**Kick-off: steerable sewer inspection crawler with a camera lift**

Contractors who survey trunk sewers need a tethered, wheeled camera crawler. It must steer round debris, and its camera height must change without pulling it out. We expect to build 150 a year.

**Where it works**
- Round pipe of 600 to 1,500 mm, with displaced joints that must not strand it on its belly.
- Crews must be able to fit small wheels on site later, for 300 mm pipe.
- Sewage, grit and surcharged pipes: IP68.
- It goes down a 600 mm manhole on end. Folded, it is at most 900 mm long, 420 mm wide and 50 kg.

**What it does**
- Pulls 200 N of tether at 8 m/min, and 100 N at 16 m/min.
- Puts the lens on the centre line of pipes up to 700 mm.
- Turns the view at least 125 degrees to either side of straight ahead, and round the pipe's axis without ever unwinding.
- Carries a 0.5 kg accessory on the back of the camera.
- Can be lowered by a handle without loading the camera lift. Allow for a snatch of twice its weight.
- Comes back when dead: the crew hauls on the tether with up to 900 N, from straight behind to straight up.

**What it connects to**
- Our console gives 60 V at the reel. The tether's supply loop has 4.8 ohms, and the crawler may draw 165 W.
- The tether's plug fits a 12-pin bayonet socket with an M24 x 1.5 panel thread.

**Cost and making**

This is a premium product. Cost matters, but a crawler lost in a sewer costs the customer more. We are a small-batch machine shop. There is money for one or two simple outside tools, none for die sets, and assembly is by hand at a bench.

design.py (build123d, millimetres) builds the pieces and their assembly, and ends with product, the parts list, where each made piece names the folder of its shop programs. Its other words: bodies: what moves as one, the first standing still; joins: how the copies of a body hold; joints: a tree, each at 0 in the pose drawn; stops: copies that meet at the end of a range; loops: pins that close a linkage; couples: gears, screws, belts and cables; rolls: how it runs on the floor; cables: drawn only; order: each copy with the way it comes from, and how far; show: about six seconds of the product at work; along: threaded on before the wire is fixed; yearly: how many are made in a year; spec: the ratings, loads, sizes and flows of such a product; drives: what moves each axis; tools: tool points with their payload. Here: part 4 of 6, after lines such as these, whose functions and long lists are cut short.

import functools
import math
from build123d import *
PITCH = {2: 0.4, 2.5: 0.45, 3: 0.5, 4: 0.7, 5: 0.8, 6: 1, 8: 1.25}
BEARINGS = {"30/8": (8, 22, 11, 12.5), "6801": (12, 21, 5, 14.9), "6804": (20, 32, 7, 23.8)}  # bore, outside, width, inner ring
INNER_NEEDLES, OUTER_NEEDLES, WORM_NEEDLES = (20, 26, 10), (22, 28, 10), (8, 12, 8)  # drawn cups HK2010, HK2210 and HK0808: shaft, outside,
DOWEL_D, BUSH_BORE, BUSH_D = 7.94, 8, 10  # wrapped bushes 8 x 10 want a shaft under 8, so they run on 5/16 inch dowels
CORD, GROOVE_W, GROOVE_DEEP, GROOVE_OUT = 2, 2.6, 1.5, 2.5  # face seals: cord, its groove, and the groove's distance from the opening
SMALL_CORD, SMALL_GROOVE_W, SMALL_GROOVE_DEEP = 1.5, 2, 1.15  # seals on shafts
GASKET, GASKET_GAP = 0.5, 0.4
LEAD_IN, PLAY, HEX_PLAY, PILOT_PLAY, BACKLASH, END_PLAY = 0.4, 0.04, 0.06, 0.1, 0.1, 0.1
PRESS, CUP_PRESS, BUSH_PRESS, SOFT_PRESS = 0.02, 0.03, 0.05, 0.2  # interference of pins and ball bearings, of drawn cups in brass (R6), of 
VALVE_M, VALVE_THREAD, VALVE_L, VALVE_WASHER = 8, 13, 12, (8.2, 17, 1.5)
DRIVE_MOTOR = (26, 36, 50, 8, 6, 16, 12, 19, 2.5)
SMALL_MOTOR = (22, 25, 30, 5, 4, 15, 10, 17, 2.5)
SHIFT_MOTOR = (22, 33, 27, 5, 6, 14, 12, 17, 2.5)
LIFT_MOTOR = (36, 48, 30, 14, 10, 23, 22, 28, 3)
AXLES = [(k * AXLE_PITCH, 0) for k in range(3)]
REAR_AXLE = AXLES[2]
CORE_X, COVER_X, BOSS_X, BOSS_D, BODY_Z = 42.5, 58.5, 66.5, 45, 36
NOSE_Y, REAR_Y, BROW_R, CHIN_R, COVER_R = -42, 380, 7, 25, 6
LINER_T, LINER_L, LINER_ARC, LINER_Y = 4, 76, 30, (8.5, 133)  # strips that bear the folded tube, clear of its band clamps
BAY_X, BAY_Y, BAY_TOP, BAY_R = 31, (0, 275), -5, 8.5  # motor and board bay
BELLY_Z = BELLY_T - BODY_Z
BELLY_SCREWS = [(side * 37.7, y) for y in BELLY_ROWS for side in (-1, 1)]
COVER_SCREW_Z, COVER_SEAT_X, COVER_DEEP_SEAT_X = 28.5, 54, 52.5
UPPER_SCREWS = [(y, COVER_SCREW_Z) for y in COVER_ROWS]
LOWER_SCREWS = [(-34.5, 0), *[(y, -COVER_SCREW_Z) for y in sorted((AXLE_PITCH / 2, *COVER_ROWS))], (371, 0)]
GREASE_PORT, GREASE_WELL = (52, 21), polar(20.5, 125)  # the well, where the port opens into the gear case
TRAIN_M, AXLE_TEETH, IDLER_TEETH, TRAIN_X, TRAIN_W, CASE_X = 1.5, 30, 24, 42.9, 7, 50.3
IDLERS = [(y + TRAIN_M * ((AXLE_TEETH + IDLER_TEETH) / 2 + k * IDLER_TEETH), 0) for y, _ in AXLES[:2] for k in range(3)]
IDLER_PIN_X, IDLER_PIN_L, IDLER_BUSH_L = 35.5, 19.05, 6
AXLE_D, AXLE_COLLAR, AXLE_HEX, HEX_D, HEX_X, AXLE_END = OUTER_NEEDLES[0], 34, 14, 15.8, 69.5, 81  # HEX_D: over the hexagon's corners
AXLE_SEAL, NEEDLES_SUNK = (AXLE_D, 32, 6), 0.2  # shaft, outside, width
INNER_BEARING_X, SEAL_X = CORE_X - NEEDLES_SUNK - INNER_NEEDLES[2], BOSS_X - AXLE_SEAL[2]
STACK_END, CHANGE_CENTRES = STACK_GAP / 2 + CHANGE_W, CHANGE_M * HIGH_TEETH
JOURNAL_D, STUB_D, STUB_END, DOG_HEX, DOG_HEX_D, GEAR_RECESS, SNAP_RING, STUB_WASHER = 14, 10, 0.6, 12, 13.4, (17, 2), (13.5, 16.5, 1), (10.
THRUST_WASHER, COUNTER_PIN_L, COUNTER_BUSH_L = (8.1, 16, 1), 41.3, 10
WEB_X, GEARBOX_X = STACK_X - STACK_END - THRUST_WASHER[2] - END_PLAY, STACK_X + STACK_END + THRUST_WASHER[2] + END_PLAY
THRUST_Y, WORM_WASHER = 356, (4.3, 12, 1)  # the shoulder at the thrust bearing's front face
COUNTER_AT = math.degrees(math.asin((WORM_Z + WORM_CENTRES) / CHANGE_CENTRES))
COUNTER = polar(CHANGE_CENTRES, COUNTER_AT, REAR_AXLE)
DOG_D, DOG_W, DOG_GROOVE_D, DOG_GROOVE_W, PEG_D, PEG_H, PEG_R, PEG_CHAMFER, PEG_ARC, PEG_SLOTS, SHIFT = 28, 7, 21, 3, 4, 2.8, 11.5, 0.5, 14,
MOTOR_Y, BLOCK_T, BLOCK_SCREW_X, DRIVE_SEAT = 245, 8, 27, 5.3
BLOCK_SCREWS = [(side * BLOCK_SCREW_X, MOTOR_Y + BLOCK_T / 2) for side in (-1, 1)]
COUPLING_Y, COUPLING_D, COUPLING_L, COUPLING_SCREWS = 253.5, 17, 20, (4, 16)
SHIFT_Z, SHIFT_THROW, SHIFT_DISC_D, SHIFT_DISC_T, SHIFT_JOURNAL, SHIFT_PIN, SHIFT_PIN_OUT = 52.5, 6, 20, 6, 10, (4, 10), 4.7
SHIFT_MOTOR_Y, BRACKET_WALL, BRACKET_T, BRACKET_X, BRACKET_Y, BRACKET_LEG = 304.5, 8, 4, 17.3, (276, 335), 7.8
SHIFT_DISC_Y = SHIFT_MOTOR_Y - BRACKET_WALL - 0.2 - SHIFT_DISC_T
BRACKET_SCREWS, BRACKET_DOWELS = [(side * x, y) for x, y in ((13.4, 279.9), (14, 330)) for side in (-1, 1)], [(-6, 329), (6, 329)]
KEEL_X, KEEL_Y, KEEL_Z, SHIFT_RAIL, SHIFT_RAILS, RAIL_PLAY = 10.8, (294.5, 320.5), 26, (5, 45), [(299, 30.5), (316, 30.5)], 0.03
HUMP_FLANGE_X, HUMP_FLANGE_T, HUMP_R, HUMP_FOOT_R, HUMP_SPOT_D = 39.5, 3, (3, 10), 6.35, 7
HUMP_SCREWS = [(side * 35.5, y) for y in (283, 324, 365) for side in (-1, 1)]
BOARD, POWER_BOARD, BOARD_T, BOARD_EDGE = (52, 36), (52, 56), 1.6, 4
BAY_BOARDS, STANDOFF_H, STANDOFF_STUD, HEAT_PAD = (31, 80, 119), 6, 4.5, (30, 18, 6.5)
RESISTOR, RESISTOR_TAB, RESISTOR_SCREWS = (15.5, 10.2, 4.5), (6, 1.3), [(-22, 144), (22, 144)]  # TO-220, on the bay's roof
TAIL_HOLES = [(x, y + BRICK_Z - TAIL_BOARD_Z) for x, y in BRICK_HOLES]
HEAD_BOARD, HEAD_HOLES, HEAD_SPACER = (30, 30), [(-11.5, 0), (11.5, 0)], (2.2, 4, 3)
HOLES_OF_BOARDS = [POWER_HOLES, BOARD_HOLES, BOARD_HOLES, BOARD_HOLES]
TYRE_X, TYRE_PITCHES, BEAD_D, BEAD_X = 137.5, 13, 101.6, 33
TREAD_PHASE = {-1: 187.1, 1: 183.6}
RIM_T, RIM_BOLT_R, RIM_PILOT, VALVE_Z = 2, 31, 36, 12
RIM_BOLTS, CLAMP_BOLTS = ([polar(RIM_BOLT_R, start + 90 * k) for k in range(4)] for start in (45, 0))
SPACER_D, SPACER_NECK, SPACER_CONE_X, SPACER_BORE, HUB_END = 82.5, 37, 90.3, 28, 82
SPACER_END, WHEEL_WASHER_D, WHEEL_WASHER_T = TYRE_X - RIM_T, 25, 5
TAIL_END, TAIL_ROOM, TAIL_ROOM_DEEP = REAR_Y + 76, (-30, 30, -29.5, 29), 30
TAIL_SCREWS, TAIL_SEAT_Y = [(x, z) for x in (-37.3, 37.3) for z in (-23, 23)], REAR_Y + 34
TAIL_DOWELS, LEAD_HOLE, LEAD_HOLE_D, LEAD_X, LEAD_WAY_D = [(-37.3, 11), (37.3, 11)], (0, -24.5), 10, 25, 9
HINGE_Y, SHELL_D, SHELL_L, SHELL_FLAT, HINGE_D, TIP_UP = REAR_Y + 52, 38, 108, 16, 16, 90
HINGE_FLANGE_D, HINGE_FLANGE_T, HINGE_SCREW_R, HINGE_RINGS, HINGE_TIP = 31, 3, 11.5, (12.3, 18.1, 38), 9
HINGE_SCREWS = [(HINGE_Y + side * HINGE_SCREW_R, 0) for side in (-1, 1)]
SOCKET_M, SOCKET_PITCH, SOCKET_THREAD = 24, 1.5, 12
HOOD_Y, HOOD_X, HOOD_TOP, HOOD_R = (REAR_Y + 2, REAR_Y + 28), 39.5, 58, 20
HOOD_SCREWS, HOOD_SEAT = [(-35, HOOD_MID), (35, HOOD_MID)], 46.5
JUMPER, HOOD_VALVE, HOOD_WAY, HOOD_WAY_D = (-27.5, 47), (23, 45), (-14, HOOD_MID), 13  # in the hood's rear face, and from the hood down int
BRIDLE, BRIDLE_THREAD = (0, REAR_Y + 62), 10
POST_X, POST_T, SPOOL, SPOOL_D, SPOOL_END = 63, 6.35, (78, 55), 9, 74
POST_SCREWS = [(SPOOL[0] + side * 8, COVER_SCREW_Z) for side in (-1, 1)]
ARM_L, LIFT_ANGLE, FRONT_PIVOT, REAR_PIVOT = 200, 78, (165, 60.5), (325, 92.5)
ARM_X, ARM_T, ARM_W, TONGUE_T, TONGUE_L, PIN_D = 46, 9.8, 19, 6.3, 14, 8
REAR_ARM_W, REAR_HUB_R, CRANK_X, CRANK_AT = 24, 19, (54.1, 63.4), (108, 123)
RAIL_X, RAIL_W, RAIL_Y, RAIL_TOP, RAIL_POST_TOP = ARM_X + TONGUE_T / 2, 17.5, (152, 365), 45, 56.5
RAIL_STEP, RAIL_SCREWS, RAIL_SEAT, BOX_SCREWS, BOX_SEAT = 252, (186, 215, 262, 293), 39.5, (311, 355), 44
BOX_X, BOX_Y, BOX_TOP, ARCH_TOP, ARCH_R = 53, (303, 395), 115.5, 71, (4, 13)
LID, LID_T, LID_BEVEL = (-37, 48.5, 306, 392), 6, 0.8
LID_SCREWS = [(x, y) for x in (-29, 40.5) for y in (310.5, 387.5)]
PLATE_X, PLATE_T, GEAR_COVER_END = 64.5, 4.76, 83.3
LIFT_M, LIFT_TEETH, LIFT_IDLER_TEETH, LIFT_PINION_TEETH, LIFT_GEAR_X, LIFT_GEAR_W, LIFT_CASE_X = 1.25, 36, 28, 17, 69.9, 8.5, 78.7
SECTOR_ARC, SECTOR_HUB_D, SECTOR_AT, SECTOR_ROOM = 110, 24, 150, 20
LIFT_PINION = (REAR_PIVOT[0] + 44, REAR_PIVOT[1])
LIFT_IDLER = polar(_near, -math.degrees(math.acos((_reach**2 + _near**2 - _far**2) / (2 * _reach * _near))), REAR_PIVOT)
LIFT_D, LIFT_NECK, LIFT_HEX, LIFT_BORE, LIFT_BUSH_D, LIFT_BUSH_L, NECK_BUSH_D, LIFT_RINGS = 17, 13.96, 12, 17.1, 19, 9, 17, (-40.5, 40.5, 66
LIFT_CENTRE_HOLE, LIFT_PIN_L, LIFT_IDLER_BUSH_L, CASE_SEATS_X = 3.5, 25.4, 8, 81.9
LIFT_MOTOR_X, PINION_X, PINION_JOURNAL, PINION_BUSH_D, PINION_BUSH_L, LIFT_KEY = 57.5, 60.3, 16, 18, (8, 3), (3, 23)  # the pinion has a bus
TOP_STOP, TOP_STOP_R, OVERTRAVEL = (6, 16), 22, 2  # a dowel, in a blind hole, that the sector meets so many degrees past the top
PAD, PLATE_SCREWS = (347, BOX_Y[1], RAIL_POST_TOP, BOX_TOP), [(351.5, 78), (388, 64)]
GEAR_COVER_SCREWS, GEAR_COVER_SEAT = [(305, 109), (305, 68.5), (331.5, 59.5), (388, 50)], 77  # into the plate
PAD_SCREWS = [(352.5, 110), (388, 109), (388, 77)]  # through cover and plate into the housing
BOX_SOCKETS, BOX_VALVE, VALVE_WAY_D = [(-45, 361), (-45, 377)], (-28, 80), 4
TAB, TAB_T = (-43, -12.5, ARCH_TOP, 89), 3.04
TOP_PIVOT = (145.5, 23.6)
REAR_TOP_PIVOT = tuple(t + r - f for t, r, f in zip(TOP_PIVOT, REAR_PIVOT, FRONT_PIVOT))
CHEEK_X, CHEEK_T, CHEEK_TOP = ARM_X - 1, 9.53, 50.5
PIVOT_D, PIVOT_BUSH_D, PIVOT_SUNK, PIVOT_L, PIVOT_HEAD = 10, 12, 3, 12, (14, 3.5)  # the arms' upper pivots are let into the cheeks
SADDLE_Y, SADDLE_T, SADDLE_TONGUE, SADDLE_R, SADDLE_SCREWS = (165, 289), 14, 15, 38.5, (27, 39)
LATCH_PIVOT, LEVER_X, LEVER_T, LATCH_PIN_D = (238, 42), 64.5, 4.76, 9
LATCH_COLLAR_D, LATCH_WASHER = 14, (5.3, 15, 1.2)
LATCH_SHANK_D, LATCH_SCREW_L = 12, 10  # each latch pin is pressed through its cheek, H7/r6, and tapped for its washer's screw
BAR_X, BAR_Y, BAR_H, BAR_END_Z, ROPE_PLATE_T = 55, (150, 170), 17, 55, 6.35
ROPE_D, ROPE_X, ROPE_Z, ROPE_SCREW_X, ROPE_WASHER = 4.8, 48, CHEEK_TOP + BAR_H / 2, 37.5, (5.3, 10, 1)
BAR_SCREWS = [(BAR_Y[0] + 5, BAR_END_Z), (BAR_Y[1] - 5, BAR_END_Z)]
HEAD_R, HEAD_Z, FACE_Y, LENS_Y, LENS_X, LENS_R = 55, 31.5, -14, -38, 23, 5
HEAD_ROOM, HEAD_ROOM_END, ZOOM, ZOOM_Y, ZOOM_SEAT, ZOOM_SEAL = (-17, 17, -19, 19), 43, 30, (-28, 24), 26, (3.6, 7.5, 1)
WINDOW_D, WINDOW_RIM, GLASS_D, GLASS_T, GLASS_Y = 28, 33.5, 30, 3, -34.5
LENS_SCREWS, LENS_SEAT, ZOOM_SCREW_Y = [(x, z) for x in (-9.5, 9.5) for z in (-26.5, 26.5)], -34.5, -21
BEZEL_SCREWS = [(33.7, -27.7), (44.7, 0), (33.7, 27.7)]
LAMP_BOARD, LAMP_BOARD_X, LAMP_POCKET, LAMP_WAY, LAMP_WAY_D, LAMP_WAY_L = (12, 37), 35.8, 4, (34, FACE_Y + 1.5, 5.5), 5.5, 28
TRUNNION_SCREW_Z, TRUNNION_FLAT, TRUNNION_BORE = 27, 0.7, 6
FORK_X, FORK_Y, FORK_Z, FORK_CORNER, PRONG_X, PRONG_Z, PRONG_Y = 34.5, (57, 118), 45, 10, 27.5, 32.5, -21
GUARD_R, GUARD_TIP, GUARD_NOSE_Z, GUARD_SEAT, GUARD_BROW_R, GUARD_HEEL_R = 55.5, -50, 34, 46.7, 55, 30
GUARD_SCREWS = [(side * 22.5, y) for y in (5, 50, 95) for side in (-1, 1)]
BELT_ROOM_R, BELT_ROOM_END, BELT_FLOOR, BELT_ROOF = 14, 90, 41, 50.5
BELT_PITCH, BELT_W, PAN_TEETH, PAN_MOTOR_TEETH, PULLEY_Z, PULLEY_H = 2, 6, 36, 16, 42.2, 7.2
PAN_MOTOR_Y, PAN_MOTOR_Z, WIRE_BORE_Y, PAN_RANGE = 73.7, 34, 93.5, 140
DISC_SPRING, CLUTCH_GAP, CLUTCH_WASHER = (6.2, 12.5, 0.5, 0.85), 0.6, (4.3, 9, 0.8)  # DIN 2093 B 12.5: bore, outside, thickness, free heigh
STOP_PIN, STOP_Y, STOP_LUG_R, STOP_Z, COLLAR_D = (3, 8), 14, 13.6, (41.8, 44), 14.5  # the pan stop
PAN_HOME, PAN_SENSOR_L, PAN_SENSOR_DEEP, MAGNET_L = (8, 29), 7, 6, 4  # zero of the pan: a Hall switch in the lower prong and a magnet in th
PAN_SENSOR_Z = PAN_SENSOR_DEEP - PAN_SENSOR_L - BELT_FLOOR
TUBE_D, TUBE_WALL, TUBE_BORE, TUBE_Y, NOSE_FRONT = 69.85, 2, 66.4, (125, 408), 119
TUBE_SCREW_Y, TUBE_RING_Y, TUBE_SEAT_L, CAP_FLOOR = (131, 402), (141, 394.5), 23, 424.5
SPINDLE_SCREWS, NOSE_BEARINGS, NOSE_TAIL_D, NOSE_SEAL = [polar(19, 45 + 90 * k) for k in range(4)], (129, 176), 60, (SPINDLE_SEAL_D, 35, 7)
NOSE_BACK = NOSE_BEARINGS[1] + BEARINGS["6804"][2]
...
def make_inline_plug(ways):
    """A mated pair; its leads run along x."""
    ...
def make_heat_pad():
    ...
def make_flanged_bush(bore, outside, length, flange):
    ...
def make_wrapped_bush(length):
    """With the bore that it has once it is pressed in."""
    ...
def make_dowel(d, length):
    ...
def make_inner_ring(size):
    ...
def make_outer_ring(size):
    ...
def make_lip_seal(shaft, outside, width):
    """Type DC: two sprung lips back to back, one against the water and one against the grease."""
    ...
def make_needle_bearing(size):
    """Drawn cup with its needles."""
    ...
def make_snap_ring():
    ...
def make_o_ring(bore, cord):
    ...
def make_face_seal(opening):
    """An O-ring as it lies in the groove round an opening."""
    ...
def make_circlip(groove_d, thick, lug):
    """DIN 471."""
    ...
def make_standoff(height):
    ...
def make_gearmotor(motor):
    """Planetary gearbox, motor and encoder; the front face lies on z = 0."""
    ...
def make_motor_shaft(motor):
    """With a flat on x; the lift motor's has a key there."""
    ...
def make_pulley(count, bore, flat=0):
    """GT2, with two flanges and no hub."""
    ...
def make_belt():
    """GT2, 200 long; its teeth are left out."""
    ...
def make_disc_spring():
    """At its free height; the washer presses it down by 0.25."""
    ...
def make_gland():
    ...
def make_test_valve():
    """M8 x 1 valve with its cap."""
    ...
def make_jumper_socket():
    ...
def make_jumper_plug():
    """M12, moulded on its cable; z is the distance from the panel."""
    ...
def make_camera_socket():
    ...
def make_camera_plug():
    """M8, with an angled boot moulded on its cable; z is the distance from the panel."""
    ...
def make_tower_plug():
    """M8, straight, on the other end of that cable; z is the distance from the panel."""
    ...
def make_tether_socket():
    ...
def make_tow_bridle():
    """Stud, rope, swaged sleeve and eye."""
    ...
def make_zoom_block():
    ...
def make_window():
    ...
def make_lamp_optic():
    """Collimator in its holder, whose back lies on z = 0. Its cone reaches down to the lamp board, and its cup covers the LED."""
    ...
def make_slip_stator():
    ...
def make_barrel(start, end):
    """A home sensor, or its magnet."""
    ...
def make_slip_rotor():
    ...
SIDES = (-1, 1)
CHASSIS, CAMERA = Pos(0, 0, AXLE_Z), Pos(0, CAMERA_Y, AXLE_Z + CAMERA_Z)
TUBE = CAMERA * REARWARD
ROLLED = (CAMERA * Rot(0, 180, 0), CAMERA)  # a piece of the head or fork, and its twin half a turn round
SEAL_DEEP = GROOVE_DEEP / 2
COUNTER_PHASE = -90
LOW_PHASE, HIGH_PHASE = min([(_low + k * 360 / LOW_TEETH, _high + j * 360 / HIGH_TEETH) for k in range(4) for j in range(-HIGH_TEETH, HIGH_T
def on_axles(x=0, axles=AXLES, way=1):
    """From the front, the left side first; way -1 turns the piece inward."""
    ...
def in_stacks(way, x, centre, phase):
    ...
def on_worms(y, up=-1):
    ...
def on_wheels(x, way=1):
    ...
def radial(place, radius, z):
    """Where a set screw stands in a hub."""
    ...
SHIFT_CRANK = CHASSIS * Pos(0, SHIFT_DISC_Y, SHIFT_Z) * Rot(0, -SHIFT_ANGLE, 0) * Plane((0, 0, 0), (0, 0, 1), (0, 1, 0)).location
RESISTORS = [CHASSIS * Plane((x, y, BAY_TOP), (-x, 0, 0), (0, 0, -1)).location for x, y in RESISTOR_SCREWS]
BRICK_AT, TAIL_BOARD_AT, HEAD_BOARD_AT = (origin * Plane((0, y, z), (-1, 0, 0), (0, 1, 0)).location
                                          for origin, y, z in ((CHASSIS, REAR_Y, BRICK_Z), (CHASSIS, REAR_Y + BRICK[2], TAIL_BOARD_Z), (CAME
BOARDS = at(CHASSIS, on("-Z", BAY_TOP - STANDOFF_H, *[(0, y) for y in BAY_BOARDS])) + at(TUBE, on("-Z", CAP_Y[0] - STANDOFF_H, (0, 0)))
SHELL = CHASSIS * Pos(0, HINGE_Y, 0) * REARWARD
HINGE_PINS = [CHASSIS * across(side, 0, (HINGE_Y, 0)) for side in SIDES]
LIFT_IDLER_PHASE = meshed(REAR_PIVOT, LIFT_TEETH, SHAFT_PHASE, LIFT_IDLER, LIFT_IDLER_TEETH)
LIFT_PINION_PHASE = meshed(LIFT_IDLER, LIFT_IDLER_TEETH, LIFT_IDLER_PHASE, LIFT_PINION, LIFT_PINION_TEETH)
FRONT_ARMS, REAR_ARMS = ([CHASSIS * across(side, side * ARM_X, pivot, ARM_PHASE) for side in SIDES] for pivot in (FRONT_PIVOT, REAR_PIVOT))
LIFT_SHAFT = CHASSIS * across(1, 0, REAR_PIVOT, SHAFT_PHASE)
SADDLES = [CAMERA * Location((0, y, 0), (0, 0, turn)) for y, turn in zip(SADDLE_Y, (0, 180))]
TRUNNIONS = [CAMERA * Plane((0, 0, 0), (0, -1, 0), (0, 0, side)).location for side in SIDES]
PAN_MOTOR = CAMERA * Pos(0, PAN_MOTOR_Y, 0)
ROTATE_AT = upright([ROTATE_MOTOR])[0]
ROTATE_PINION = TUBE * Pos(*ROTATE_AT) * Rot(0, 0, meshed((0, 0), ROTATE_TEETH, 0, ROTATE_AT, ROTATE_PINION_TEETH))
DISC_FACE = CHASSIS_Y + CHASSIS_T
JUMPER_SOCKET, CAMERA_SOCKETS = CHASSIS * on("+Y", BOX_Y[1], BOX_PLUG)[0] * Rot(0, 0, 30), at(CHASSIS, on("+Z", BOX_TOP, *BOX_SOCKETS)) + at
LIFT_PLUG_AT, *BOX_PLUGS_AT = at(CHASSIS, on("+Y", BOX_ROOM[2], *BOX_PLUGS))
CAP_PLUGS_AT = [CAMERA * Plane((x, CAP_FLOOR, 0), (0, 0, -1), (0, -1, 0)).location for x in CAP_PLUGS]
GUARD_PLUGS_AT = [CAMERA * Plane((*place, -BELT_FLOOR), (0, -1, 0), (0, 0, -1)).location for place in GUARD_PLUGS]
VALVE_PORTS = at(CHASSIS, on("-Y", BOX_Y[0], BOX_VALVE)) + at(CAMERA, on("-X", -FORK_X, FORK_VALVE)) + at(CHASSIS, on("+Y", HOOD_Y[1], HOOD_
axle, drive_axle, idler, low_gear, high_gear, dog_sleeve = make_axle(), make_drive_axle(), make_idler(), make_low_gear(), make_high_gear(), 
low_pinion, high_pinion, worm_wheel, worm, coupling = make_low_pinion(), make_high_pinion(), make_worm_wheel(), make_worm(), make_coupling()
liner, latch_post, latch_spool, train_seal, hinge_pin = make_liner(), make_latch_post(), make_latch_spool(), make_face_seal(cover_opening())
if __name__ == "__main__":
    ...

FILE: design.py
    wheel_spacer, rim_half, tyre, inner_tube, rim_bolt = make_wheel_spacer(), make_rim_half(), make_tyre(), make_inner_tube(), make_rim_bolt()
    middle_hub, middle_tread, wheel_washer, stub_clip, motor_board = make_middle_hub(), make_middle_tread(), make_wheel_washer(), make_circlip(9.6, 1, 3.3), make_motor_board()
    gearbox_plate, pilot_bush, snap_ring, worm_retainer, brake_resistor = make_gearbox_plate(), make_pilot_bush(), make_snap_ring(), make_worm_retainer(), make_brake_resistor()
    clamp_bolt, clamp_nut, camera_socket, camera_plug, tower_plug = make_clamp_bolt(), make_clamp_nut(), make_camera_socket(), make_camera_plug(), make_tower_plug()
    rail, front_arm, rear_arm, pivot_sleeve, saddle, latch_pin = make_rail(), make_front_arm(), make_rear_arm(), make_pivot_sleeve(), make_saddle(), make_latch_pin()
    band_clamp, guard, guard_seal, test_valve = make_band_clamp(), make_guard(), make_face_seal(belt_room()), make_test_valve()
    lamp_bezel, lamp_gasket, lamp_board, lamp_optic = make_lamp_bezel(), make_lamp_gasket(), make_lamp_board(), make_lamp_optic()
    assembly = Compound(children=[
        CHASSIS * make_body(),  # Body-1
        CHASSIS * make_left_cover(),  # Left cover-1
        CHASSIS * make_right_cover(),  # Right cover-1
        *[CHASSIS * square_to("X", side * (CORE_X + SEAL_DEEP)) * train_seal for side in SIDES],  # Cover seal
        *[p * make_cap_screw(4, 16) for side in SIDES for x, row in ((COVER_SEAT_X, UPPER_SCREWS), (COVER_DEEP_SEAT_X, LOWER_SCREWS)) for p in [CHASSIS * across(side, side * x, c) for c in row]],  # Cover screw
        *[CHASSIS * p * make_set_screw(6, 6) for p in on("-Y", NOSE_Y + 1, *[(side * GREASE_PORT[0], GREASE_PORT[1]) for side in SIDES])],  # Grease plug
        CHASSIS * make_belly_plate(),  # Belly plate-1
        CHASSIS * square_to("Z", BELLY_Z + SEAL_DEEP) * make_face_seal(bay_opening()),  # Belly seal-1
        *[CHASSIS * p * make_sunk_screw(3, 10) for p in on("-Z", -BODY_Z, *BELLY_SCREWS)],  # Belly screw
        CHASSIS * make_shift_cover(),  # Shift cover-1
        CHASSIS * square_to("Z", BODY_Z - SEAL_DEEP) * make_face_seal(hump_opening()),  # Shift cover seal-1
        *[CHASSIS * p * make_sunk_screw(3, 8) for p in on("+Z", BODY_Z + HUMP_FLANGE_T, *HUMP_SCREWS)],  # Shift cover screw
        *[CHASSIS * Pos(0, y, BODY_Z) * liner for y in LINER_Y],  # Liner
        *[CHASSIS * p * latch_post for p in (Location((0, 2 * SPOOL[0], 0), (0, 0, 180)), Location())],  # Latch post
        *[CHASSIS * p * make_sunk_screw(4, 25) for p in both(POST_X, *POST_SCREWS)],  # Post screw
        *[CHASSIS * p * latch_spool for p in both(POST_X, SPOOL)],  # Latch spool
        *[CHASSIS * p * make_sunk_screw(4, 16) for p in both(SPOOL_END, SPOOL)],  # Spool screw

        *[p * axle for p in on_axles(axles=AXLES[:2])],  # Axle
        *[p * drive_axle for p in on_axles(axles=[REAR_AXLE])],  # Drive axle
        *[p * make_needle_bearing(INNER_NEEDLES) for p in on_axles(INNER_BEARING_X)],  # Inner needle bearing
        *[p * make_needle_bearing(OUTER_NEEDLES) for p in on_axles(CASE_X + NEEDLES_SUNK)],  # Outer needle bearing
        *[p * make_lip_seal(*AXLE_SEAL) for p in on_axles(SEAL_X)],  # Axle seal
        *[p * make_dowel(DOWEL_D, IDLER_PIN_L) for p in on_axles(IDLER_PIN_X, IDLERS)],  # Idler pin
        *[p * idler for p in on_axles(TRAIN_X, IDLERS)],  # Idler
        *[p * make_wrapped_bush(IDLER_BUSH_L) for p in on_axles(TRAIN_X + (TRAIN_W - IDLER_BUSH_L) / 2, IDLERS)],  # Idler bush

        *[CHASSIS * across(side, side * GEARBOX_X, REAR_AXLE, COUNTER_AT) * gearbox_plate for side in SIDES],  # Gearbox plate
        *[p * pilot_bush for p in on_axles(axles=[REAR_AXLE])],  # Pilot bush
        *[p * snap_ring for p in on_axles(SNAP_RING_X, [REAR_AXLE])],  # Snap ring
        *[p * make_sleeve(*STUB_WASHER) for p in on_axles(STUB_WASHER_X, [REAR_AXLE])],  # Stub washer
        *[p * stub_clip for p in on_axles(STUB_WASHER_X, [REAR_AXLE], -1)],  # Stub circlip
        *[p * low_gear for p in in_stacks(-1, STACK_END, REAR_AXLE, LOW_PHASE)],  # Low gear
        *[p * high_gear for p in in_stacks(1, -STACK_END, REAR_AXLE, HIGH_PHASE)],  # High gear
        *[p * dog_sleeve for p in in_stacks(1, SHIFT, REAR_AXLE, LOW_PHASE)],  # Dog sleeve
        *[CHASSIS * p * make_dowel(DOWEL_D, COUNTER_PIN_L) for p in both(END_PLAY, COUNTER)],  # Counter pin
        *[p * make_sleeve(*THRUST_WASHER) for way in SIDES for p in in_stacks(way, way * (STACK_END + END_PLAY), COUNTER, 0)],  # Thrust washer
        *[p * low_pinion for p in in_stacks(-1, STACK_END, COUNTER, COUNTER_PHASE)],  # Low pinion
        *[p * make_wrapped_bush(COUNTER_BUSH_L) for way in SIDES for p in in_stacks(-way, way * (STACK_END - LEAD_IN), COUNTER, 0)],  # Counter bush
        *[p * worm_wheel for p in in_stacks(1, 0, COUNTER, COUNTER_PHASE)],  # Worm wheel
        *[p * high_pinion for p in in_stacks(1, -STACK_END, COUNTER, COUNTER_PHASE)],  # High pinion
        *[p * worm for p in on_worms(COUNTER[0], up=1)],  # Worm
        *[p * make_needle_bearing(WORM_NEEDLES) for p in on_worms(BAY_Y[1])],  # Worm needle bearing
        *[p * make_outer_ring("30/8") for p in on_worms(THRUST_Y)],  # Worm bearing outer ring
        *[p * make_inner_ring("30/8") for p in on_worms(THRUST_Y)],  # Worm bearing inner ring
        *[p * make_sleeve(*WORM_WASHER) for p in on_worms(THRUST_Y + BEARINGS["30/8"][2])],  # Worm washer
        *[p * make_button_screw(4, 8) for p in on_worms(THRUST_Y + BEARINGS["30/8"][2] + WORM_WASHER[2])],  # Worm screw
        *[p * worm_retainer for p in on_worms(THRUST_Y + BEARINGS["30/8"][2])],  # Worm retainer
        *[p * coupling for p in on_worms(COUPLING_Y)],  # Coupling
        *[radial(p, shaft / 2 + 3.5, z) * make_set_screw(4, 4) for shaft, z in zip((DRIVE_MOTOR[4], WORM_NEEDLES[0]), COUPLING_SCREWS) for p in on_worms(COUPLING_Y)],  # Coupling screw
        CHASSIS * make_motor_block(),  # Motor block-1
        *[p * make_gearmotor(DRIVE_MOTOR) for p in on_worms(MOTOR_Y)],  # Drive motor
        *[p * make_motor_shaft(DRIVE_MOTOR) for p in on_worms(MOTOR_Y)],  # Drive motor shaft
        *[CHASSIS * p * make_cap_screw(2.5, 10) for p in on("+Y", MOTOR_Y + DRIVE_SEAT, *DRIVE_SCREWS)],  # Drive motor screw
        *[CHASSIS * p * make_cap_screw(3, 30) for p in on("-Z", BLOCK_SEAT, *BLOCK_SCREWS)],  # Block screw

        CHASSIS * make_shift_bracket(),  # Shift bracket-1
        *[CHASSIS * p * make_cap_screw(3, 10) for p in on("+Z", BODY_Z + BRACKET_T, *BRACKET_SCREWS)],  # Bracket screw
        *[CHASSIS * p * make_dowel(4, 10) for p in on("+Z", BODY_Z - 5.5, *BRACKET_DOWELS)],  # Bracket dowel
        CHASSIS * Location((0, SHIFT_MOTOR_Y, SHIFT_Z), TURN["-Y"]) * make_gearmotor(SHIFT_MOTOR),  # Shift motor-1
        SHIFT_CRANK * Location((0, 0, SHIFT_MOTOR_Y - SHIFT_DISC_Y), TURN["-Z"]) * make_motor_shaft(SHIFT_MOTOR),  # Shift motor shaft-1
        *[CHASSIS * p * make_cap_screw(2.5, 8) for p in on("-Y", SHIFT_MOTOR_SEAT, *SHIFT_MOTOR_SCREWS)],  # Shift motor screw

        SHIFT_CRANK * make_shift_crank(),  # Shift crank-1
        SHIFT_CRANK * Pos(-SHIFT_THROW, 0, -SHIFT_PIN_OUT) * make_dowel(*SHIFT_PIN),  # Crank pin-1
        radial(SHIFT_CRANK, SHIFT_MOTOR[4] / 2 + 5.5, SHIFT_DISC_T / 2) * make_set_screw(4, 6),  # Crank screw-1
        CHASSIS * Pos(SHIFT, 0, 0) * make_shift_yoke(),  # Shift yoke-1
        *[CHASSIS * p * make_dowel(*SHIFT_RAIL) for p in on("+X", -SHIFT_RAIL[1] / 2, *SHIFT_RAILS)],  # Shift rail

        BOARDS[0] * make_power_board(),  # Power board-1
        *[p * motor_board for p in BOARDS[1:]],  # Motor board
        *[p * Pos(*c, -STANDOFF_H) * make_standoff(STANDOFF_H) for p, holes in zip(BOARDS, HOLES_OF_BOARDS) for c in holes],  # Board standoff
        *[p * Pos(*c, BOARD_T) * make_cap_screw(3, 6) for p, holes in zip(BOARDS, HOLES_OF_BOARDS) for c in holes],  # Board screw
        BOARDS[2] * Pos(0, 0, -STANDOFF_H) * make_heat_pad(),  # Heat pad-1
        CHASSIS * on("-Y", REAR_Y, LEAD_HOLE)[0] * make_rubber_sleeve(LEAD_HOLE_D, LEAD_SLEEVE_L),  # Lead sleeve-1
        *[p * brake_resistor for p in RESISTORS],  # Brake resistor
        *[p * Pos(0, 0, RESISTOR_TAB[1]) * make_cap_screw(3, 6) for p in RESISTORS],  # Resistor screw
        BRICK_AT * make_converter(),  # Converter-1
        TAIL_BOARD_AT * make_tail_board(),  # Tail board-1
        *[TAIL_BOARD_AT * Pos(*c, BOARD_T) * make_cap_screw(3, 20) for c in TAIL_HOLES],  # Converter screw

        *[p * wheel_spacer for p in on_wheels(0)],  # Wheel spacer
        *[p * rim_half for way in SIDES for p in on_wheels(TYRE_X, way)],  # Rim half
        *[CHASSIS * across(side, side * TYRE_X, c, TREAD_PHASE[side]) * tyre for side in SIDES for c in AXLES[::2]],  # Tyre
        *[p * inner_tube for p in on_wheels(TYRE_X)],  # Inner tube
        *[p * Pos(*c) * rim_bolt for p in on_wheels(TYRE_X + RIM_T) for c in RIM_BOLTS],  # Rim bolt
        *[p * Pos(*c) * clamp_bolt for p in on_wheels(TYRE_X + RIM_T) for c in CLAMP_BOLTS],  # Clamp bolt
        *[p * Location(c, TURN["-Z"]) * clamp_nut for p in on_wheels(SPACER_END) for c in CLAMP_BOLTS],  # Clamp nut
        *[p * middle_hub for p in on_axles(axles=[AXLES[1]])],  # Middle hub
        *[p * middle_tread for p in on_axles(axles=[AXLES[1]])],  # Middle tread
        *[p * wheel_washer for p in on_axles(HUB_END)],  # Wheel washer
        *[p * make_sunk_screw(8, 16) for p in on_axles(HUB_END + WHEEL_WASHER_T)],  # Wheel screw

        CHASSIS * make_tail_housing(),  # Tail housing-1
        CHASSIS * square_to("Y", REAR_Y + SEAL_DEEP) * make_face_seal(tail_opening()),  # Tail seal-1
        *[CHASSIS * p * make_dowel(4, 10) for p in on("+Y", REAR_Y - 5.5, *TAIL_DOWELS)],  # Tail dowel
        *[CHASSIS * p * make_cap_screw(4, 40) for p in on("+Y", TAIL_SEAT_Y, *TAIL_SCREWS)],  # Tail screw
        CHASSIS * make_tail_hood(),  # Tail hood-1
        CHASSIS * square_to("Z", BODY_Z - SEAL_DEEP) * make_face_seal(hood_opening()),  # Hood seal-1
        *[CHASSIS * p * make_cap_screw(3, 16) for p in on("+Z", HOOD_SEAT, *HOOD_SCREWS)],  # Hood screw
        SHELL * make_connector_shell(),  # Connector shell-1
        SHELL * Pos(0, 0, SHELL_L) * make_tether_socket(),  # Tether socket-1
        SHELL * Pos(0, 0, SHELL_L - SEAL_DEEP) * make_o_ring(SOCKET_M, CORD),  # Socket seal-1
        *[p * hinge_pin for p in HINGE_PINS],  # Hinge pin
        *[p * Pos(0, 0, z) * make_o_ring(13.5, SMALL_CORD) for p in HINGE_PINS for z in HINGE_RINGS[:2]],  # Hinge seal
        *[p * Pos(0, 0, HINGE_RINGS[2]) * make_o_ring(14.5, SMALL_CORD) for p in HINGE_PINS],  # Outer hinge seal
        *[CHASSIS * p * make_sunk_screw(3, 8) for p in both(CORE_X + HINGE_FLANGE_T, *HINGE_SCREWS)],  # Hinge screw
        *[CHASSIS * p * make_rubber_sleeve(LEAD_WAY_D, HINGE_SLEEVE_L) for p in on("+Y", REAR_Y + TAIL_ROOM_DEEP, (-LEAD_X, 0), (LEAD_X, 0))],  # Hinge sleeve
        CHASSIS * Location((*BRIDLE, -BODY_Z), TURN["-Z"]) * make_tow_bridle(),  # Tow bridle-1
        CHASSIS * on("+Y", HOOD_Y[1], JUMPER)[0] * make_gland(),  # Cable gland-1

        *[CHASSIS * Pos(side * RAIL_X, 0, 0) * rail for side in SIDES],  # Rail
        *[CHASSIS * Pos(side * RAIL_X, y, RAIL_SEAT) * make_cap_screw(5, 10) for side in SIDES for y in RAIL_SCREWS],  # Rail screw
        CHASSIS * make_lift_housing(),  # Lift housing-1
        *[CHASSIS * p * make_cap_screw(5, 20) for p in on("-Z", BOX_SEAT, *[(side * RAIL_X, y) for side in SIDES for y in BOX_SCREWS])],  # Housing screw
        CHASSIS * make_lift_lid(),  # Lift lid-1
        CHASSIS * square_to("Z", BOX_TOP - SEAL_DEEP) * make_face_seal(box_opening()),  # Lid seal-1
        *[CHASSIS * p * make_sunk_screw(3, 12) for p in on("+Z", BOX_TOP + LID_T, *LID_SCREWS)],  # Lid screw
        CHASSIS * make_valve_tab(),  # Valve tab-1
        CHASSIS * on("-Y", BOX_Y[0] - TAB_T, BOX_VALVE)[0] * make_sleeve(*VALVE_WASHER),  # Valve washer-1
        *[p * test_valve for p in [VALVE_PORTS[0] * Pos(0, 0, TAB_T + VALVE_WASHER[2]), *VALVE_PORTS[1:]]],  # Test valve
        *[p * Pos(0, 0, -SMALL_GROOVE_DEEP / 2) * make_o_ring(VALVE_M, SMALL_CORD) for p in VALVE_PORTS],  # Valve seal
        JUMPER_SOCKET * make_jumper_socket(),  # Jumper socket-1
        JUMPER_SOCKET * make_jumper_plug(),  # Jumper plug-1
        *[p * camera_socket for p in CAMERA_SOCKETS],  # Camera socket
        *[p * camera_plug for p in CAMERA_SOCKETS[:2]],  # Camera plug
        *[p * tower_plug for p in CAMERA_SOCKETS[2:]],  # Tower plug
        LIFT_PLUG_AT * make_inline_plug(10),  # Lift plug-1
        *[p[0] * make_inline_plug(8) for p in (BOX_PLUGS_AT, CAP_PLUGS_AT, GUARD_PLUGS_AT)],  # Feed plug
        *[p[1] * make_inline_plug(4) for p in (BOX_PLUGS_AT, CAP_PLUGS_AT, GUARD_PLUGS_AT)],  # Signal plug
        LIFT_SHAFT * make_lift_shaft(),  # Lift shaft-1
        *[LIFT_SHAFT * Pos(0, 0, z) * make_o_ring(14.5, SMALL_CORD) for z in LIFT_RINGS[:2]],  # Lift shaft seal
        LIFT_SHAFT * Pos(0, 0, LIFT_RINGS[2]) * make_o_ring(11.5, SMALL_CORD),  # Neck seal-1
        *[CHASSIS * p * make_flanged_bush(LIFT_D, LIFT_BUSH_D, LIFT_BUSH_L, 25) for p in both(BOX_X, REAR_PIVOT)],  # Lift shaft bush
        CHASSIS * across(1, PLATE_X, REAR_PIVOT) * make_neck_bush(),  # Neck bush-1
        *[p * rear_arm for p in REAR_ARMS],  # Rear arm
        *[radial(p * Rot(0, 0, 180), (AXLE_HEX - HEX_PLAY) / 2 + 12, sum(CRANK_X) / 2 - ARM_X) * make_set_screw(5, 12) for p in REAR_ARMS],  # Arm screw
        *[p * front_arm for p in FRONT_ARMS],  # Front arm
        *[p * Pos(0, 0, TONGUE_T / 2 - 3) * make_sleeve(PIN_D + PLAY, 10 + BUSH_PRESS, 6) for p in FRONT_ARMS],  # Foot bush
        *[CHASSIS * p * make_dowel(PIN_D, 16) for p in both(RAIL_X - 8, FRONT_PIVOT)],  # Foot pin
        *[p * Location((ARM_L, 0, z), TURN[way]) * make_flanged_bush(PIVOT_D, PIVOT_BUSH_D, 4, 15) for p in FRONT_ARMS + REAR_ARMS for z, way in ((0, "-Z"), (ARM_T, "+Z"))],  # Pivot bush
        *[CAMERA * p * pivot_sleeve for pivot in (TOP_PIVOT, REAR_TOP_PIVOT) for p in both(CHEEK_X, pivot)],  # Pivot sleeve
        *[CAMERA * p * make_sunk_screw(5, 25) for pivot in (TOP_PIVOT, REAR_TOP_PIVOT) for p in both(CHEEK_X + PIVOT_L + PIVOT_HEAD[1], pivot)],  # Pivot screw
        CHASSIS * make_gear_plate(),  # Gear plate-1
        CHASSIS * square_to("X", PLATE_X - (GASKET + GASKET_GAP) / 2) * make_motor_gasket(),  # Motor gasket-1
        *[CHASSIS * p * make_sunk_screw(4, 12) for p in on("+X", PLATE_X + PLATE_T, *PLATE_SCREWS)],  # Gear plate screw
        CHASSIS * across(1, LIFT_MOTOR_X, LIFT_PINION, 45) * make_gearmotor(LIFT_MOTOR),  # Lift motor-1
        CHASSIS * across(1, LIFT_MOTOR_X, LIFT_PINION, LIFT_PINION_PHASE) * make_motor_shaft(LIFT_MOTOR),  # Lift motor shaft-1
        *[CHASSIS * p * make_sunk_screw(3, 16) for p in on("+X", PLATE_X + PLATE_T, *LIFT_MOTOR_SCREWS)],  # Lift motor screw
        CHASSIS * across(1, 0, LIFT_PINION, LIFT_PINION_PHASE) * make_lift_pinion(),  # Lift pinion-1
        CHASSIS * across(-1, PLATE_X + PLATE_T, LIFT_PINION) * make_sleeve(PINION_JOURNAL, PINION_BUSH_D + BUSH_PRESS, PINION_BUSH_L[0]),  # Pinion bush-1
        CHASSIS * across(-1, CASE_SEATS_X, LIFT_PINION) * make_sleeve(PINION_JOURNAL, PINION_BUSH_D + BUSH_PRESS, PINION_BUSH_L[1]),  # Cover bush-1
        CHASSIS * across(1, LIFT_GEAR_X, LIFT_IDLER, LIFT_IDLER_PHASE) * make_lift_idler(),  # Lift idler-1
        CHASSIS * across(1, LIFT_GEAR_X + (LIFT_GEAR_W - LIFT_IDLER_BUSH_L) / 2, LIFT_IDLER) * make_wrapped_bush(LIFT_IDLER_BUSH_L),  # Lift idler bush-1
        CHASSIS * across(1, LIFT_PIN_X, LIFT_IDLER) * make_dowel(DOWEL_D, LIFT_PIN_L),  # Lift idler pin-1
        CHASSIS * across(1, TOP_STOP_X, TOP_STOP_PIN) * make_dowel(*TOP_STOP),  # Top stop-1
        LIFT_SHAFT * Location((0, 0, LIFT_GEAR_X), (0, 0, SECTOR_AT)) * make_lift_gear(),  # Lift gear-1
        CHASSIS * square_to("X", GEAR_COVER_X - (GASKET + GASKET_GAP) / 2) * make_cover_gasket(),  # Cover gasket-1
        CHASSIS * make_gear_cover(),  # Gear cover-1
        *[CHASSIS * p * make_cap_screw(3, 12) for p in on("+X", GEAR_COVER_SEAT, *GEAR_COVER_SCREWS)],  # Gear cover screw
        *[CHASSIS * p * make_cap_screw(3, 20) for p in on("+X", GEAR_COVER_SEAT, *PAD_SCREWS)],  # Pad screw

        CAMERA * make_left_cheek(),  # Left cheek-1
        CAMERA * make_right_cheek(),  # Right cheek-1
        *[p * saddle for p in SADDLES],  # Saddle
        *[CAMERA * p * make_sunk_screw(4, 16) for p in both(CHEEK_X, *SADDLE_HOLES)],  # Saddle screw
        *[p * Pos(0, (SADDLE_T + SADDLE_TONGUE) / 2, 0) * band_clamp for p in SADDLES],  # Band clamp
        CAMERA * make_left_lever(),  # Left lever-1
        CAMERA * make_right_lever(),  # Right lever-1
        *[CAMERA * across(side, 0, LATCH_PIVOT) * latch_pin for side in SIDES],  # Latch pin
        *[CAMERA * p * make_sleeve(*LATCH_WASHER) for p in both(LATCH_PIN_END, LATCH_PIVOT)],  # Latch washer
        *[CAMERA * p * make_cap_screw(5, LATCH_SCREW_L) for p in both(LATCH_PIN_END + LATCH_WASHER[2], LATCH_PIVOT)],  # Latch screw
        CAMERA * make_handle_bar(),  # Handle bar-1
        *[CAMERA * p * make_sunk_screw(4, 10) for p in both(LEVER_X + LEVER_T, *BAR_SCREWS)],  # Lever screw
        CAMERA * make_rope_plate(),  # Rope plate-1
        *[CAMERA * p * make_sleeve(*ROPE_WASHER) for p in on("-Y", BAR_Y[0] - ROPE_PLATE_T, *ROPE_SCREWS)],  # Rope plate washer
        *[CAMERA * p * make_cap_screw(5, 16) for p in on("-Y", BAR_Y[0] - ROPE_PLATE_T - ROPE_WASHER[2], *ROPE_SCREWS)],  # Rope plate screw
        CAMERA * make_wire_loop(),  # Wire loop-1

        TUBE * make_camera_tube(),  # Camera tube-1
        TUBE * make_tube_nose(),  # Tube nose-1
        TUBE * make_rear_cap(),  # Rear cap-1
        *[TUBE * Pos(0, 0, y) * make_o_ring(63, CORD) for y in TUBE_RING_Y],  # Tube seal
        *[TUBE * p * make_button_screw(3, 8) for y in TUBE_SCREW_Y for p in around(TUBE_D, y)],  # Tube screw
        CAMERA * make_cable_tower(),  # Cable tower-1
        CAMERA * Pos(0, TOWER_BORE_Y, CAP_FLAT + SEAL_DEEP) * make_o_ring(15, CORD),  # Tower seal-1
        *[CAMERA * p * make_cap_screw(4, 35) for p in on("+Z", TOWER_SEAT, *TOWER_SCREWS)],  # Tower screw
        TUBE * Pos(0, 0, NOSE_FRONT) * make_lip_seal(*NOSE_SEAL),  # Spindle seal-1
        *[TUBE * Pos(0, 0, y) * make_outer_ring("6804") for y in NOSE_BEARINGS],  # Spindle bearing outer ring
        *[TUBE * Pos(0, 0, y) * make_inner_ring("6804") for y in NOSE_BEARINGS],  # Spindle bearing inner ring
        TUBE * make_bearing_spacer(),  # Bearing spacer-1
        TUBE * make_spindle(),  # Spindle-1
        TUBE * Pos(0, 0, SPINDLE_Y - SEAL_DEEP) * make_o_ring(15, CORD),  # Flange seal-1
        *[TUBE * p * make_cap_screw(4, 10) for p in on("+Z", SPINDLE_SEAT, *SPINDLE_SCREWS)],  # Spindle screw
        TUBE * make_rotate_gear(),  # Rotate gear-1
        TUBE * Pos(0, 0, SPINDLE_CLIP_Y) * make_circlip(15.2, 1, 3.7),  # Spindle circlip-1
        *[TUBE * p * make_standoff(CHASSIS_Y - NOSE_BACK) for p in on("+Z", NOSE_BACK, *upright(CHASSIS_POSTS))],  # Disc standoff
        TUBE * make_motor_disc(),  # Motor disc-1
        *[TUBE * p * make_cap_screw(3, 8) for p in on("+Z", DISC_FACE, *upright(CHASSIS_POSTS))],  # Disc screw
        TUBE * Location((*ROTATE_AT, DISC_FACE), TURN["-Z"]) * make_gearmotor(SMALL_MOTOR),  # Rotate motor-1
        ROTATE_PINION * Location((0, 0, DISC_FACE), TURN["-Z"]) * make_motor_shaft(SMALL_MOTOR),  # Rotate motor shaft-1
        *[TUBE * p * make_cap_screw(2.5, 8) for p in on("-Z", CHASSIS_Y, *upright(ROTATE_SCREWS))],  # Rotate motor screw
        ROTATE_PINION * make_rotate_pinion(),  # Rotate pinion-1
        radial(ROTATE_PINION, 5.5, PINION_SCREW_Y) * make_set_screw(3, 4),  # Pinion screw-1
        TUBE * Pos(0, 0, DISC_FACE) * make_slip_stator(),  # Slip ring stator-1
        TUBE * Pos(0, 0, DISC_FACE) * make_slip_rotor(),  # Slip ring rotor-1
        *[TUBE * p * make_cap_screw(2.5, 6) for p in on("+Z", DISC_FACE + 2, *SLIP_SCREWS)],  # Slip ring screw
        TUBE * Pos(0, 0, DISC_FACE - 12) * make_rotor_sleeve(),  # Rotor sleeve-1
        TUBE * Pos(*HOME) * make_barrel(*HOME_SENSOR_Y),  # Home sensor-1
        TUBE * Pos(*HOME, CHASSIS_Y - 2) * make_rubber_sleeve(LEAD_WAY_D, CHASSIS_T + 4),  # Sensor sleeve-1
        TUBE * Pos(*HOME, MAGNET_Y[0]) * make_barrel(0, MAGNET_L),  # Home magnet-1

        CAMERA * make_fork(),  # Fork-1
        *[p * guard for p in ROLLED],  # Guard
        *[p * square_to("Z", FORK_Z - SEAL_DEEP) * guard_seal for p in ROLLED],  # Guard seal
        *[p * Pos(*c, GUARD_SEAT) * make_cap_screw(3, 8) for p in ROLLED for c in GUARD_SCREWS],  # Guard screw
        *[p * Pos(0, 0, BELT_FLOOR - BEARINGS["6801"][2]) * make_outer_ring("6801") for p in TRUNNIONS],  # Pan bearing outer ring
        *[p * Pos(0, 0, BELT_FLOOR - BEARINGS["6801"][2]) * make_inner_ring("6801") for p in TRUNNIONS],  # Pan bearing inner ring
        TRUNNIONS[0] * make_lower_trunnion(),  # Lower trunnion-1
        TRUNNIONS[1] * make_upper_trunnion(),  # Upper trunnion-1
        *[p * Pos(0, 0, TRUNNION_RINGS[1]) * make_o_ring(9.5, SMALL_CORD) for p in TRUNNIONS],  # Trunnion seal
        *[p * Pos(0, 0, TRUNNION_RINGS[0]) * make_o_ring(8, SMALL_CORD) for p in TRUNNIONS],  # Trunnion foot seal
        CAMERA * Pos(*PAN_HOME, PAN_SENSOR_Z) * make_barrel(0, PAN_SENSOR_L),  # Pan sensor-1
        CAMERA * Pos(*PAN_HOME, 0.3 - HEAD_Z) * make_barrel(0, MAGNET_L),  # Pan magnet-1
        CAMERA * Pos(0, STOP_Y, -STOP_Z[1]) * make_dowel(*STOP_PIN),  # Stop pin-1
        *[radial(p, BEARINGS["6801"][0] / 2 - TRUNNION_FLAT + 8, TRUNNION_SCREW_Z) * make_set_screw(4, 8) for p in TRUNNIONS],  # Trunnion screw
        PAN_MOTOR * Pos(0, 0, PAN_MOTOR_Z) * make_gearmotor(SMALL_MOTOR),  # Pan motor-1

        PAN_MOTOR * Pos(0, 0, PAN_MOTOR_Z) * make_motor_shaft(SMALL_MOTOR),  # Pan motor shaft-1
        *[CAMERA * p * make_cap_screw(2.5, 8) for p in on("+Z", PAN_MOTOR_Z + 4, *PAN_SCREWS)],  # Pan motor screw
        PAN_MOTOR * Pos(0, 0, PULLEY_Z) * make_pulley(PAN_MOTOR_TEETH, SMALL_MOTOR[4] + PLAY, flat=0.5),  # Motor pulley-1
        CAMERA * Pos(0, 0, PULLEY_Z) * make_pulley(PAN_TEETH, 8),  # Pan pulley-1
        CAMERA * Pos(0, 0, PULLEY_Z + PULLEY_H / 2) * make_belt(),  # Pan belt-1
        CAMERA * Pos(0, 0, PULLEY_TOP) * make_disc_spring(),  # Clutch spring-1
        CAMERA * Pos(0, 0, PULLEY_TOP + CLUTCH_GAP) * make_sleeve(*CLUTCH_WASHER),  # Clutch washer-1
        CAMERA * Pos(0, 0, PULLEY_TOP + CLUTCH_GAP + CLUTCH_WASHER[2]) * make_button_screw(4, 8),  # Clutch screw-1

        CAMERA * make_head(),  # Head-1
        CAMERA * make_lens_block(),  # Lens block-1
        CAMERA * square_to("Y", FACE_Y + SEAL_DEEP) * make_face_seal(head_opening()),  # Lens seal-1
        *[CAMERA * p * make_cap_screw(2.5, 25) for p in on("-Y", LENS_SEAT, *LENS_SCREWS)],  # Lens screw
        TUBE * Pos(0, 0, GLASS_Y) * make_window(),  # Window-1
        CAMERA * make_zoom_block(),  # Zoom block-1
        CAMERA * Pos(0, ZOOM_SCREW_Y, ZOOM_SEAT) * make_sleeve(*ZOOM_SEAL),  # Zoom seal-1
        CAMERA * Pos(0, ZOOM_SCREW_Y, ZOOM_SEAT + ZOOM_SEAL[2]) * make_cap_screw(3, 16),  # Zoom screw-1
        HEAD_BOARD_AT * make_head_board(),  # Head board-1
        *[HEAD_BOARD_AT * Pos(*c, -HEAD_SPACER[2]) * make_sleeve(*HEAD_SPACER) for c in HEAD_HOLES],  # Head board spacer
        *[HEAD_BOARD_AT * Pos(*c, BOARD_T) * make_cap_screw(2, 8) for c in HEAD_HOLES],  # Head board screw
        *[p * Pos(LAMP_BOARD_X, 0, 0) * square_to("Y", FACE_Y + LAMP_POCKET) * lamp_board for p in ROLLED],  # Lamp board
        *[p * Location((LAMP_BOARD_X, FACE_Y + LAMP_POCKET - BOARD_T, 0), TURN["-Y"]) * make_cap_screw(2, 6) for p in ROLLED],  # Lamp board screw
        *[p * square_to("Y", FACE_Y + (GASKET - GASKET_GAP) / 2) * lamp_gasket for p in ROLLED],  # Lamp gasket
        *[p * lamp_bezel for p in ROLLED],  # Lamp bezel
        *[p * q * lamp_optic for p in ROLLED for q in on("-Y", BEZEL_BACK, *LAMPS)],  # Lamp optic
        *[p * q * make_cap_screw(2.5, 10) for p in ROLLED for q in on("-Y", BEZEL_SEAT, *BEZEL_SCREWS)],  # Bezel screw
    ])

# ---------------------------------------------------------------- product

BRASS, ALUMINIUM, STAINLESS, GEAR_STEEL, RUBBER = "brass C360", "aluminium 6061-T6", "stainless steel 303", "case-hardening steel 16MnCr5", "rubber NBR"
MADE = [
    (BRASS, "brass", "Body, Left cover, Right cover, Shift cover, Hinge pin, Rotate gear, Gearbox plate, Worm retainer, Shift bracket"),
    (BRASS, "nickel", "Middle hub"),
    ("phosphor bronze", "bronze", "Pilot bush, Neck bush"),
    (GEAR_STEEL, "steel", "Idler, Low gear, High gear, Dog sleeve, Low pinion, High pinion, Worm, Lift gear, Lift idler, Lift pinion"),
    ("stainless steel 420", "stainless steel", "Axle, Drive axle, Lift shaft"),
    (STAINLESS, "stainless steel", "Latch post, Latch spool, Shift crank, Connector shell, Rail, Front arm, Rear arm, Rotate pinion, Saddle, "
                                   "Latch pin, Handle bar, Spindle, Upper trunnion, Lower trunnion, Pivot sleeve"),
    ("alloy steel 42CrMo4", "steel", "Shift yoke"),
    ("stainless steel 304", "polished stainless steel", "Guard"),
    ("stainless steel 304", "stainless steel", "Camera tube, Left cheek, Right cheek, Left lever, Right lever, Rope plate, Valve tab"),
    (ALUMINIUM, "aluminium", "Wheel spacer, Motor block, Motor disc, Tube nose, Bearing spacer, Lamp bezel"),
    (ALUMINIUM, "grey anodised", "Tail housing, Lift housing, Lift lid, Gear plate, Gear cover"),
    (ALUMINIUM, "black anodised", "Fork, Head, Lens block, Rear cap, Cable tower, Tail hood"),
    ("brass C260", "brass", "Belly plate"),
    (RUBBER, "black rubber", "Middle tread, Motor gasket, Cover gasket, Lamp gasket"),
    (RUBBER, "#595c61 rubber", "Liner"),
    ("FR4", "green", "Power board, Motor board, Tail board, Head board"),
    ("FR4", "black", "Lamp board"),
]
# Every screw goes in with medium threadlocker, which no join names
STANDARD = {
    "ISO4762 M2x6": "Lamp board screw", "ISO4762 M2x8": "Head board screw", "ISO4762 M2.5x6": "Slip ring screw", "ISO4762 M2.5x8": "Shift motor screw, Rotate motor screw, Pan motor screw",
    "ISO4762 M2.5x10": "Bezel screw, Drive motor screw", "ISO4762 M2.5x25": "Lens screw", "ISO4762 M3x6": "Board screw, Resistor screw",
    "ISO4762 M3x8": "Disc screw, Guard screw", "ISO4762 M3x10": "Bracket screw", "ISO4762 M3x12": "Gear cover screw", "ISO4762 M3x16": "Hood screw, Zoom screw",
    "ISO4762 M3x20": "Pad screw, Converter screw", "ISO4762 M3x30": "Block screw",
    "ISO4762 M4x10": "Spindle screw", "ISO4762 M4x16": "Cover screw", "ISO4762 M4x40": "Tail screw", "ISO4762 M4x35": "Tower screw", "ISO4762 M5x10": "Rail screw, Latch screw",
    "ISO4762 M5x16": "Rope plate screw", "ISO4762 M5x20": "Housing screw",
    "ISO10642 M3x8": "Shift cover screw, Hinge screw", "ISO10642 M3x10": "Belly screw", "ISO10642 M3x12": "Lid screw", "ISO10642 M3x16": "Lift motor screw",
    "ISO10642 M4x10": "Lever screw", "ISO10642 M4x12": "Gear plate screw", "ISO10642 M4x16": "Spool screw, Saddle screw", "ISO10642 M4x25": "Post screw",
    "ISO10642 M5x25": "Pivot screw", "ISO10642 M8x16": "Wheel screw", "ISO7040 M6": "Clamp nut",
    "ISO7380 M3x8": "Tube screw", "ISO7380 M4x8": "Clutch screw, Worm screw", "ISO4017 M8x20": "Rim bolt", "ISO7089 M4": "Clutch washer", "ISO7089 M5": "Rope plate washer",
    "ISO2338 4x10": "Tail dowel, Bracket dowel", "MAGNET 4x4": "Home magnet, Pan magnet",
    "ISO4026 M3x4": "Pinion screw", "ISO4026 M4x4": "Coupling screw", "ISO4026 M4x6": "Crank screw", "ISO4026 M4x8": "Trunnion screw", "ISO4026 M5x12": "Arm screw",
    "BEARING 6804": "Spindle bearing outer ring, Spindle bearing inner ring", "BEARING 6801": "Pan bearing outer ring, Pan bearing inner ring",
    "ORING 8x1.5": "Valve seal, Trunnion foot seal", "ORING 9.5x1.5": "Trunnion seal", "ORING 11.5x1.5": "Neck seal", "ORING 13.5x1.5": "Hinge seal", "ORING 14.5x1.5": "Lift shaft seal, Outer hinge seal",
    "ORING 15x2": "Tower seal, Flange seal", "ORING 24x2": "Socket seal", "ORING 63x2": "Tube seal",
}
FACE_SEALS = {"Cover seal": cover_opening, "Belly seal": bay_opening, "Shift cover seal": hump_opening, "Tail seal": tail_opening, "Hood seal": hood_opening, "Lid seal": box_opening,
              "Guard seal": belt_room, "Lens seal": head_opening}


def bought(name, material, finish, grams, *threads, **more):
    return {"bought": name, "material": material, "finish": finish, "grams": grams, **({"threads": list(threads)} if threads else {}), **more}


def male(d, length, pitch=None, start=0):
    return {"male": True, "d": d, "pitch": pitch or PITCH[d], "from": [0, 0, -start], "to": [0, 0, -length]}


def female(d, depth, x, y, z):
    return {"male": False, "d": d, "pitch": PITCH[d], "from": [x, y, z], "to": [x, y, z - depth]}


def gearmotor(piece, motor, rating, grams):
    name, thread = f"planetary gear motor {motor[0]} mm, 24 V, {rating}", motor[8]
    holes = [female(thread, 2 * thread, *c, 0) for c in motor_screws(motor, angles=(0, 90, 180, 270))]
    return {piece: bought(name, "steel and zinc", "steel", grams, *holes), piece + " shaft": bought(name, "steel C45", "steel", round(0.006 * motor[4] ** 2 * (motor[5] + 8), 1))}


def face_seal(opening):
    length = seal_line(opening()).length
    return bought(f"O-ring {round(length / math.pi - CORD)} x {CORD}, NBR", RUBBER, "black rubber", round(length * 0.004, 1))


def standoff(height):
    return bought(f"male-female hexagon standoff M3 x {height} + {STANDOFF_STUD}, brass", "brass", "brass", round(height * 0.22, 1), male(3, STANDOFF_STUD), female(3, 5.2, 0, 0, height))


def hardened_pin(d, length):
    return bought(f"hardened dowel pin {d} m6 x {length}, steel, ISO 8734", "hardened steel, 60 HRC", "ground steel", round(0.0062 * d * d * length, 1))


def inch_pin(inches, length):
    return bought(f"hardened dowel pin 5/16 x {inches} inch, ASME B18.8.2", "hardened steel, 60 HRC", "ground steel", round(0.39 * length, 1))


def wrapped_bush(length):
    return bought(f"wrapped composite bush 8 x 10 x {length}, bore 7.99 to 8.055 when fitted", "steel, bronze and PTFE", "bronze", round(0.21 * length, 1))


def nut_thread(d, start, end, male):
    """Of a plug's nut, or of the socket's barrel that it screws on."""
    return {"male": male, "d": d, "pitch": 1, "from": [0, 0, start], "to": [0, 0, end]}


def silicone_tube(size, grams):
    return bought(f"silicone tube {size}, slit", "silicone", "white rubber", grams)


def inline_plug(ways):
    return bought(f"in-line plug and socket Molex PicoBlade, keyed, {ways} ways of 1 A, on an adhesive pad", "PA66", "white plastic", round(0.07 * ways, 1))


def needle_cup(size, rating, grams):
    return bought("drawn cup needle bearing HK{0:02}{2:02}, {0} x {1} x {2}, C0 {3} kN".format(*size, rating), "bearing steel", "steel", grams)


def bush(size, grams):
    return bought(f"flanged plain bush {size}, plastic", "filled pa6 with solid lubricant", "dark grey plastic", grams)


TYRE_SET, SLIP_RING = "pneumatic tyre 4.10/3.50-4, snow tread, with inner tube, 135 kg", "capsule slip ring 12.5 mm, 18 ways of 2 A"
THRUST_BEARING = "double-row angular contact ball bearing 30/8-2RS, 8 x 22 x 11, C0 2.6 kN"
PIECES = {
    **{name: {"folder": name.lower().replace(" ", "_"), "material": material, "finish": finish} for material, finish, names in MADE for name in names.split(", ")},
    **{name: {"bought": size, **({} if size.startswith("ORING") else {"material": "stainless steel A2", "finish": "stainless steel"} if size.startswith("ISO") else {})} for size, names in STANDARD.items() for name in names.split(", ")},
    **{name: face_seal(opening) for name, opening in FACE_SEALS.items()},
    **gearmotor("Drive motor", DRIVE_MOTOR, "50 W, 150 rpm, 2.2 N m, 3 N m peak, encoder", 275),
    **gearmotor("Lift motor", LIFT_MOTOR, "5 rpm, 12 N m, 17 N m peak, brake, encoder", 420),
    **gearmotor("Shift motor", SHIFT_MOTOR, "3 W, 5 rpm, 2 N m, 3 N m peak, backlash 1 degree, encoder with socket", 125),
    **{k: v for piece in ("Rotate motor", "Pan motor") for k, v in gearmotor(piece, SMALL_MOTOR, "3 W, 15 rpm, 0.6 N m, encoder with socket", 110).items()},
    "Tyre": bought(TYRE_SET, "rubber", "black rubber", 1250),
    "Inner tube": bought(TYRE_SET, "butyl rubber", "black rubber", 190, flexible=True),
    "Rim half": bought("half of a two-piece pressed rim, 4 inch, four hub bolts and four clamp bolts", "steel DC01", "black paint", 330),
    "Clamp bolt": bought("cup head square neck bolt ISO 8678 M6 x 12, A2", "stainless steel 304", "stainless steel", 5.5, male(6, 12, start=3)),
    "Wheel washer": bought("countersunk shaft-end washer M8, 25 x 5, A2", "stainless steel 304", "stainless steel", 13),
    "Grease plug": bought("taper screw plug M6 x 1, hexagon socket 3, A2, with sealant", "stainless steel 304", "stainless steel", 1.1, male(6, 6)),
    "Inner needle bearing": needle_cup(INNER_NEEDLES, 8.2, 12),
    "Outer needle bearing": needle_cup(OUTER_NEEDLES, 10.5, 13),
    "Worm needle bearing": needle_cup(WORM_NEEDLES, 2.6, 2.7),
    "Worm bearing outer ring": bought(THRUST_BEARING, "bearing steel", "steel", 15),
    "Worm bearing inner ring": bought(THRUST_BEARING, "bearing steel", "steel", 5),
    "Worm wheel": bought("throated worm wheel, module 1.25, 28 teeth, for four starts at 25 centres, hexagon bore 14", "phosphor bronze CuSn12", "bronze", 74),
    "Coupling": bought("Oldham coupling 17 x 20, bores 6 and 8, bronze disc, 5 N m", "steel", "blackened steel", 27,
                       *[{"male": False, "d": 4, "pitch": PITCH[4], "from": [COUPLING_D / 2, 0, z], "to": [d / 2, 0, z]} for d, z in zip((DRIVE_MOTOR[4], WORM_NEEDLES[0]), COUPLING_SCREWS)]),
    "Worm washer": bought("large washer ISO 7093 M4, A2", "stainless steel 304", "stainless steel", 0.8),
    "Thrust washer": bought("thrust washer 8 x 16 x 1", "phosphor bronze", "bronze", 1.3),
    "Stub washer": bought("support washer DIN 988 10 x 16 x 1", "hardened steel", "steel", 0.9),
    "Snap ring": bought("shaft snap ring 14 x 1, without lugs, groove 13.5 x 1.1", "spring steel", "blackened spring steel", 0.5, flexible=True),
    "Idler pin": inch_pin("3/4", IDLER_PIN_L),
    "Counter pin": inch_pin("1 5/8", COUNTER_PIN_L),
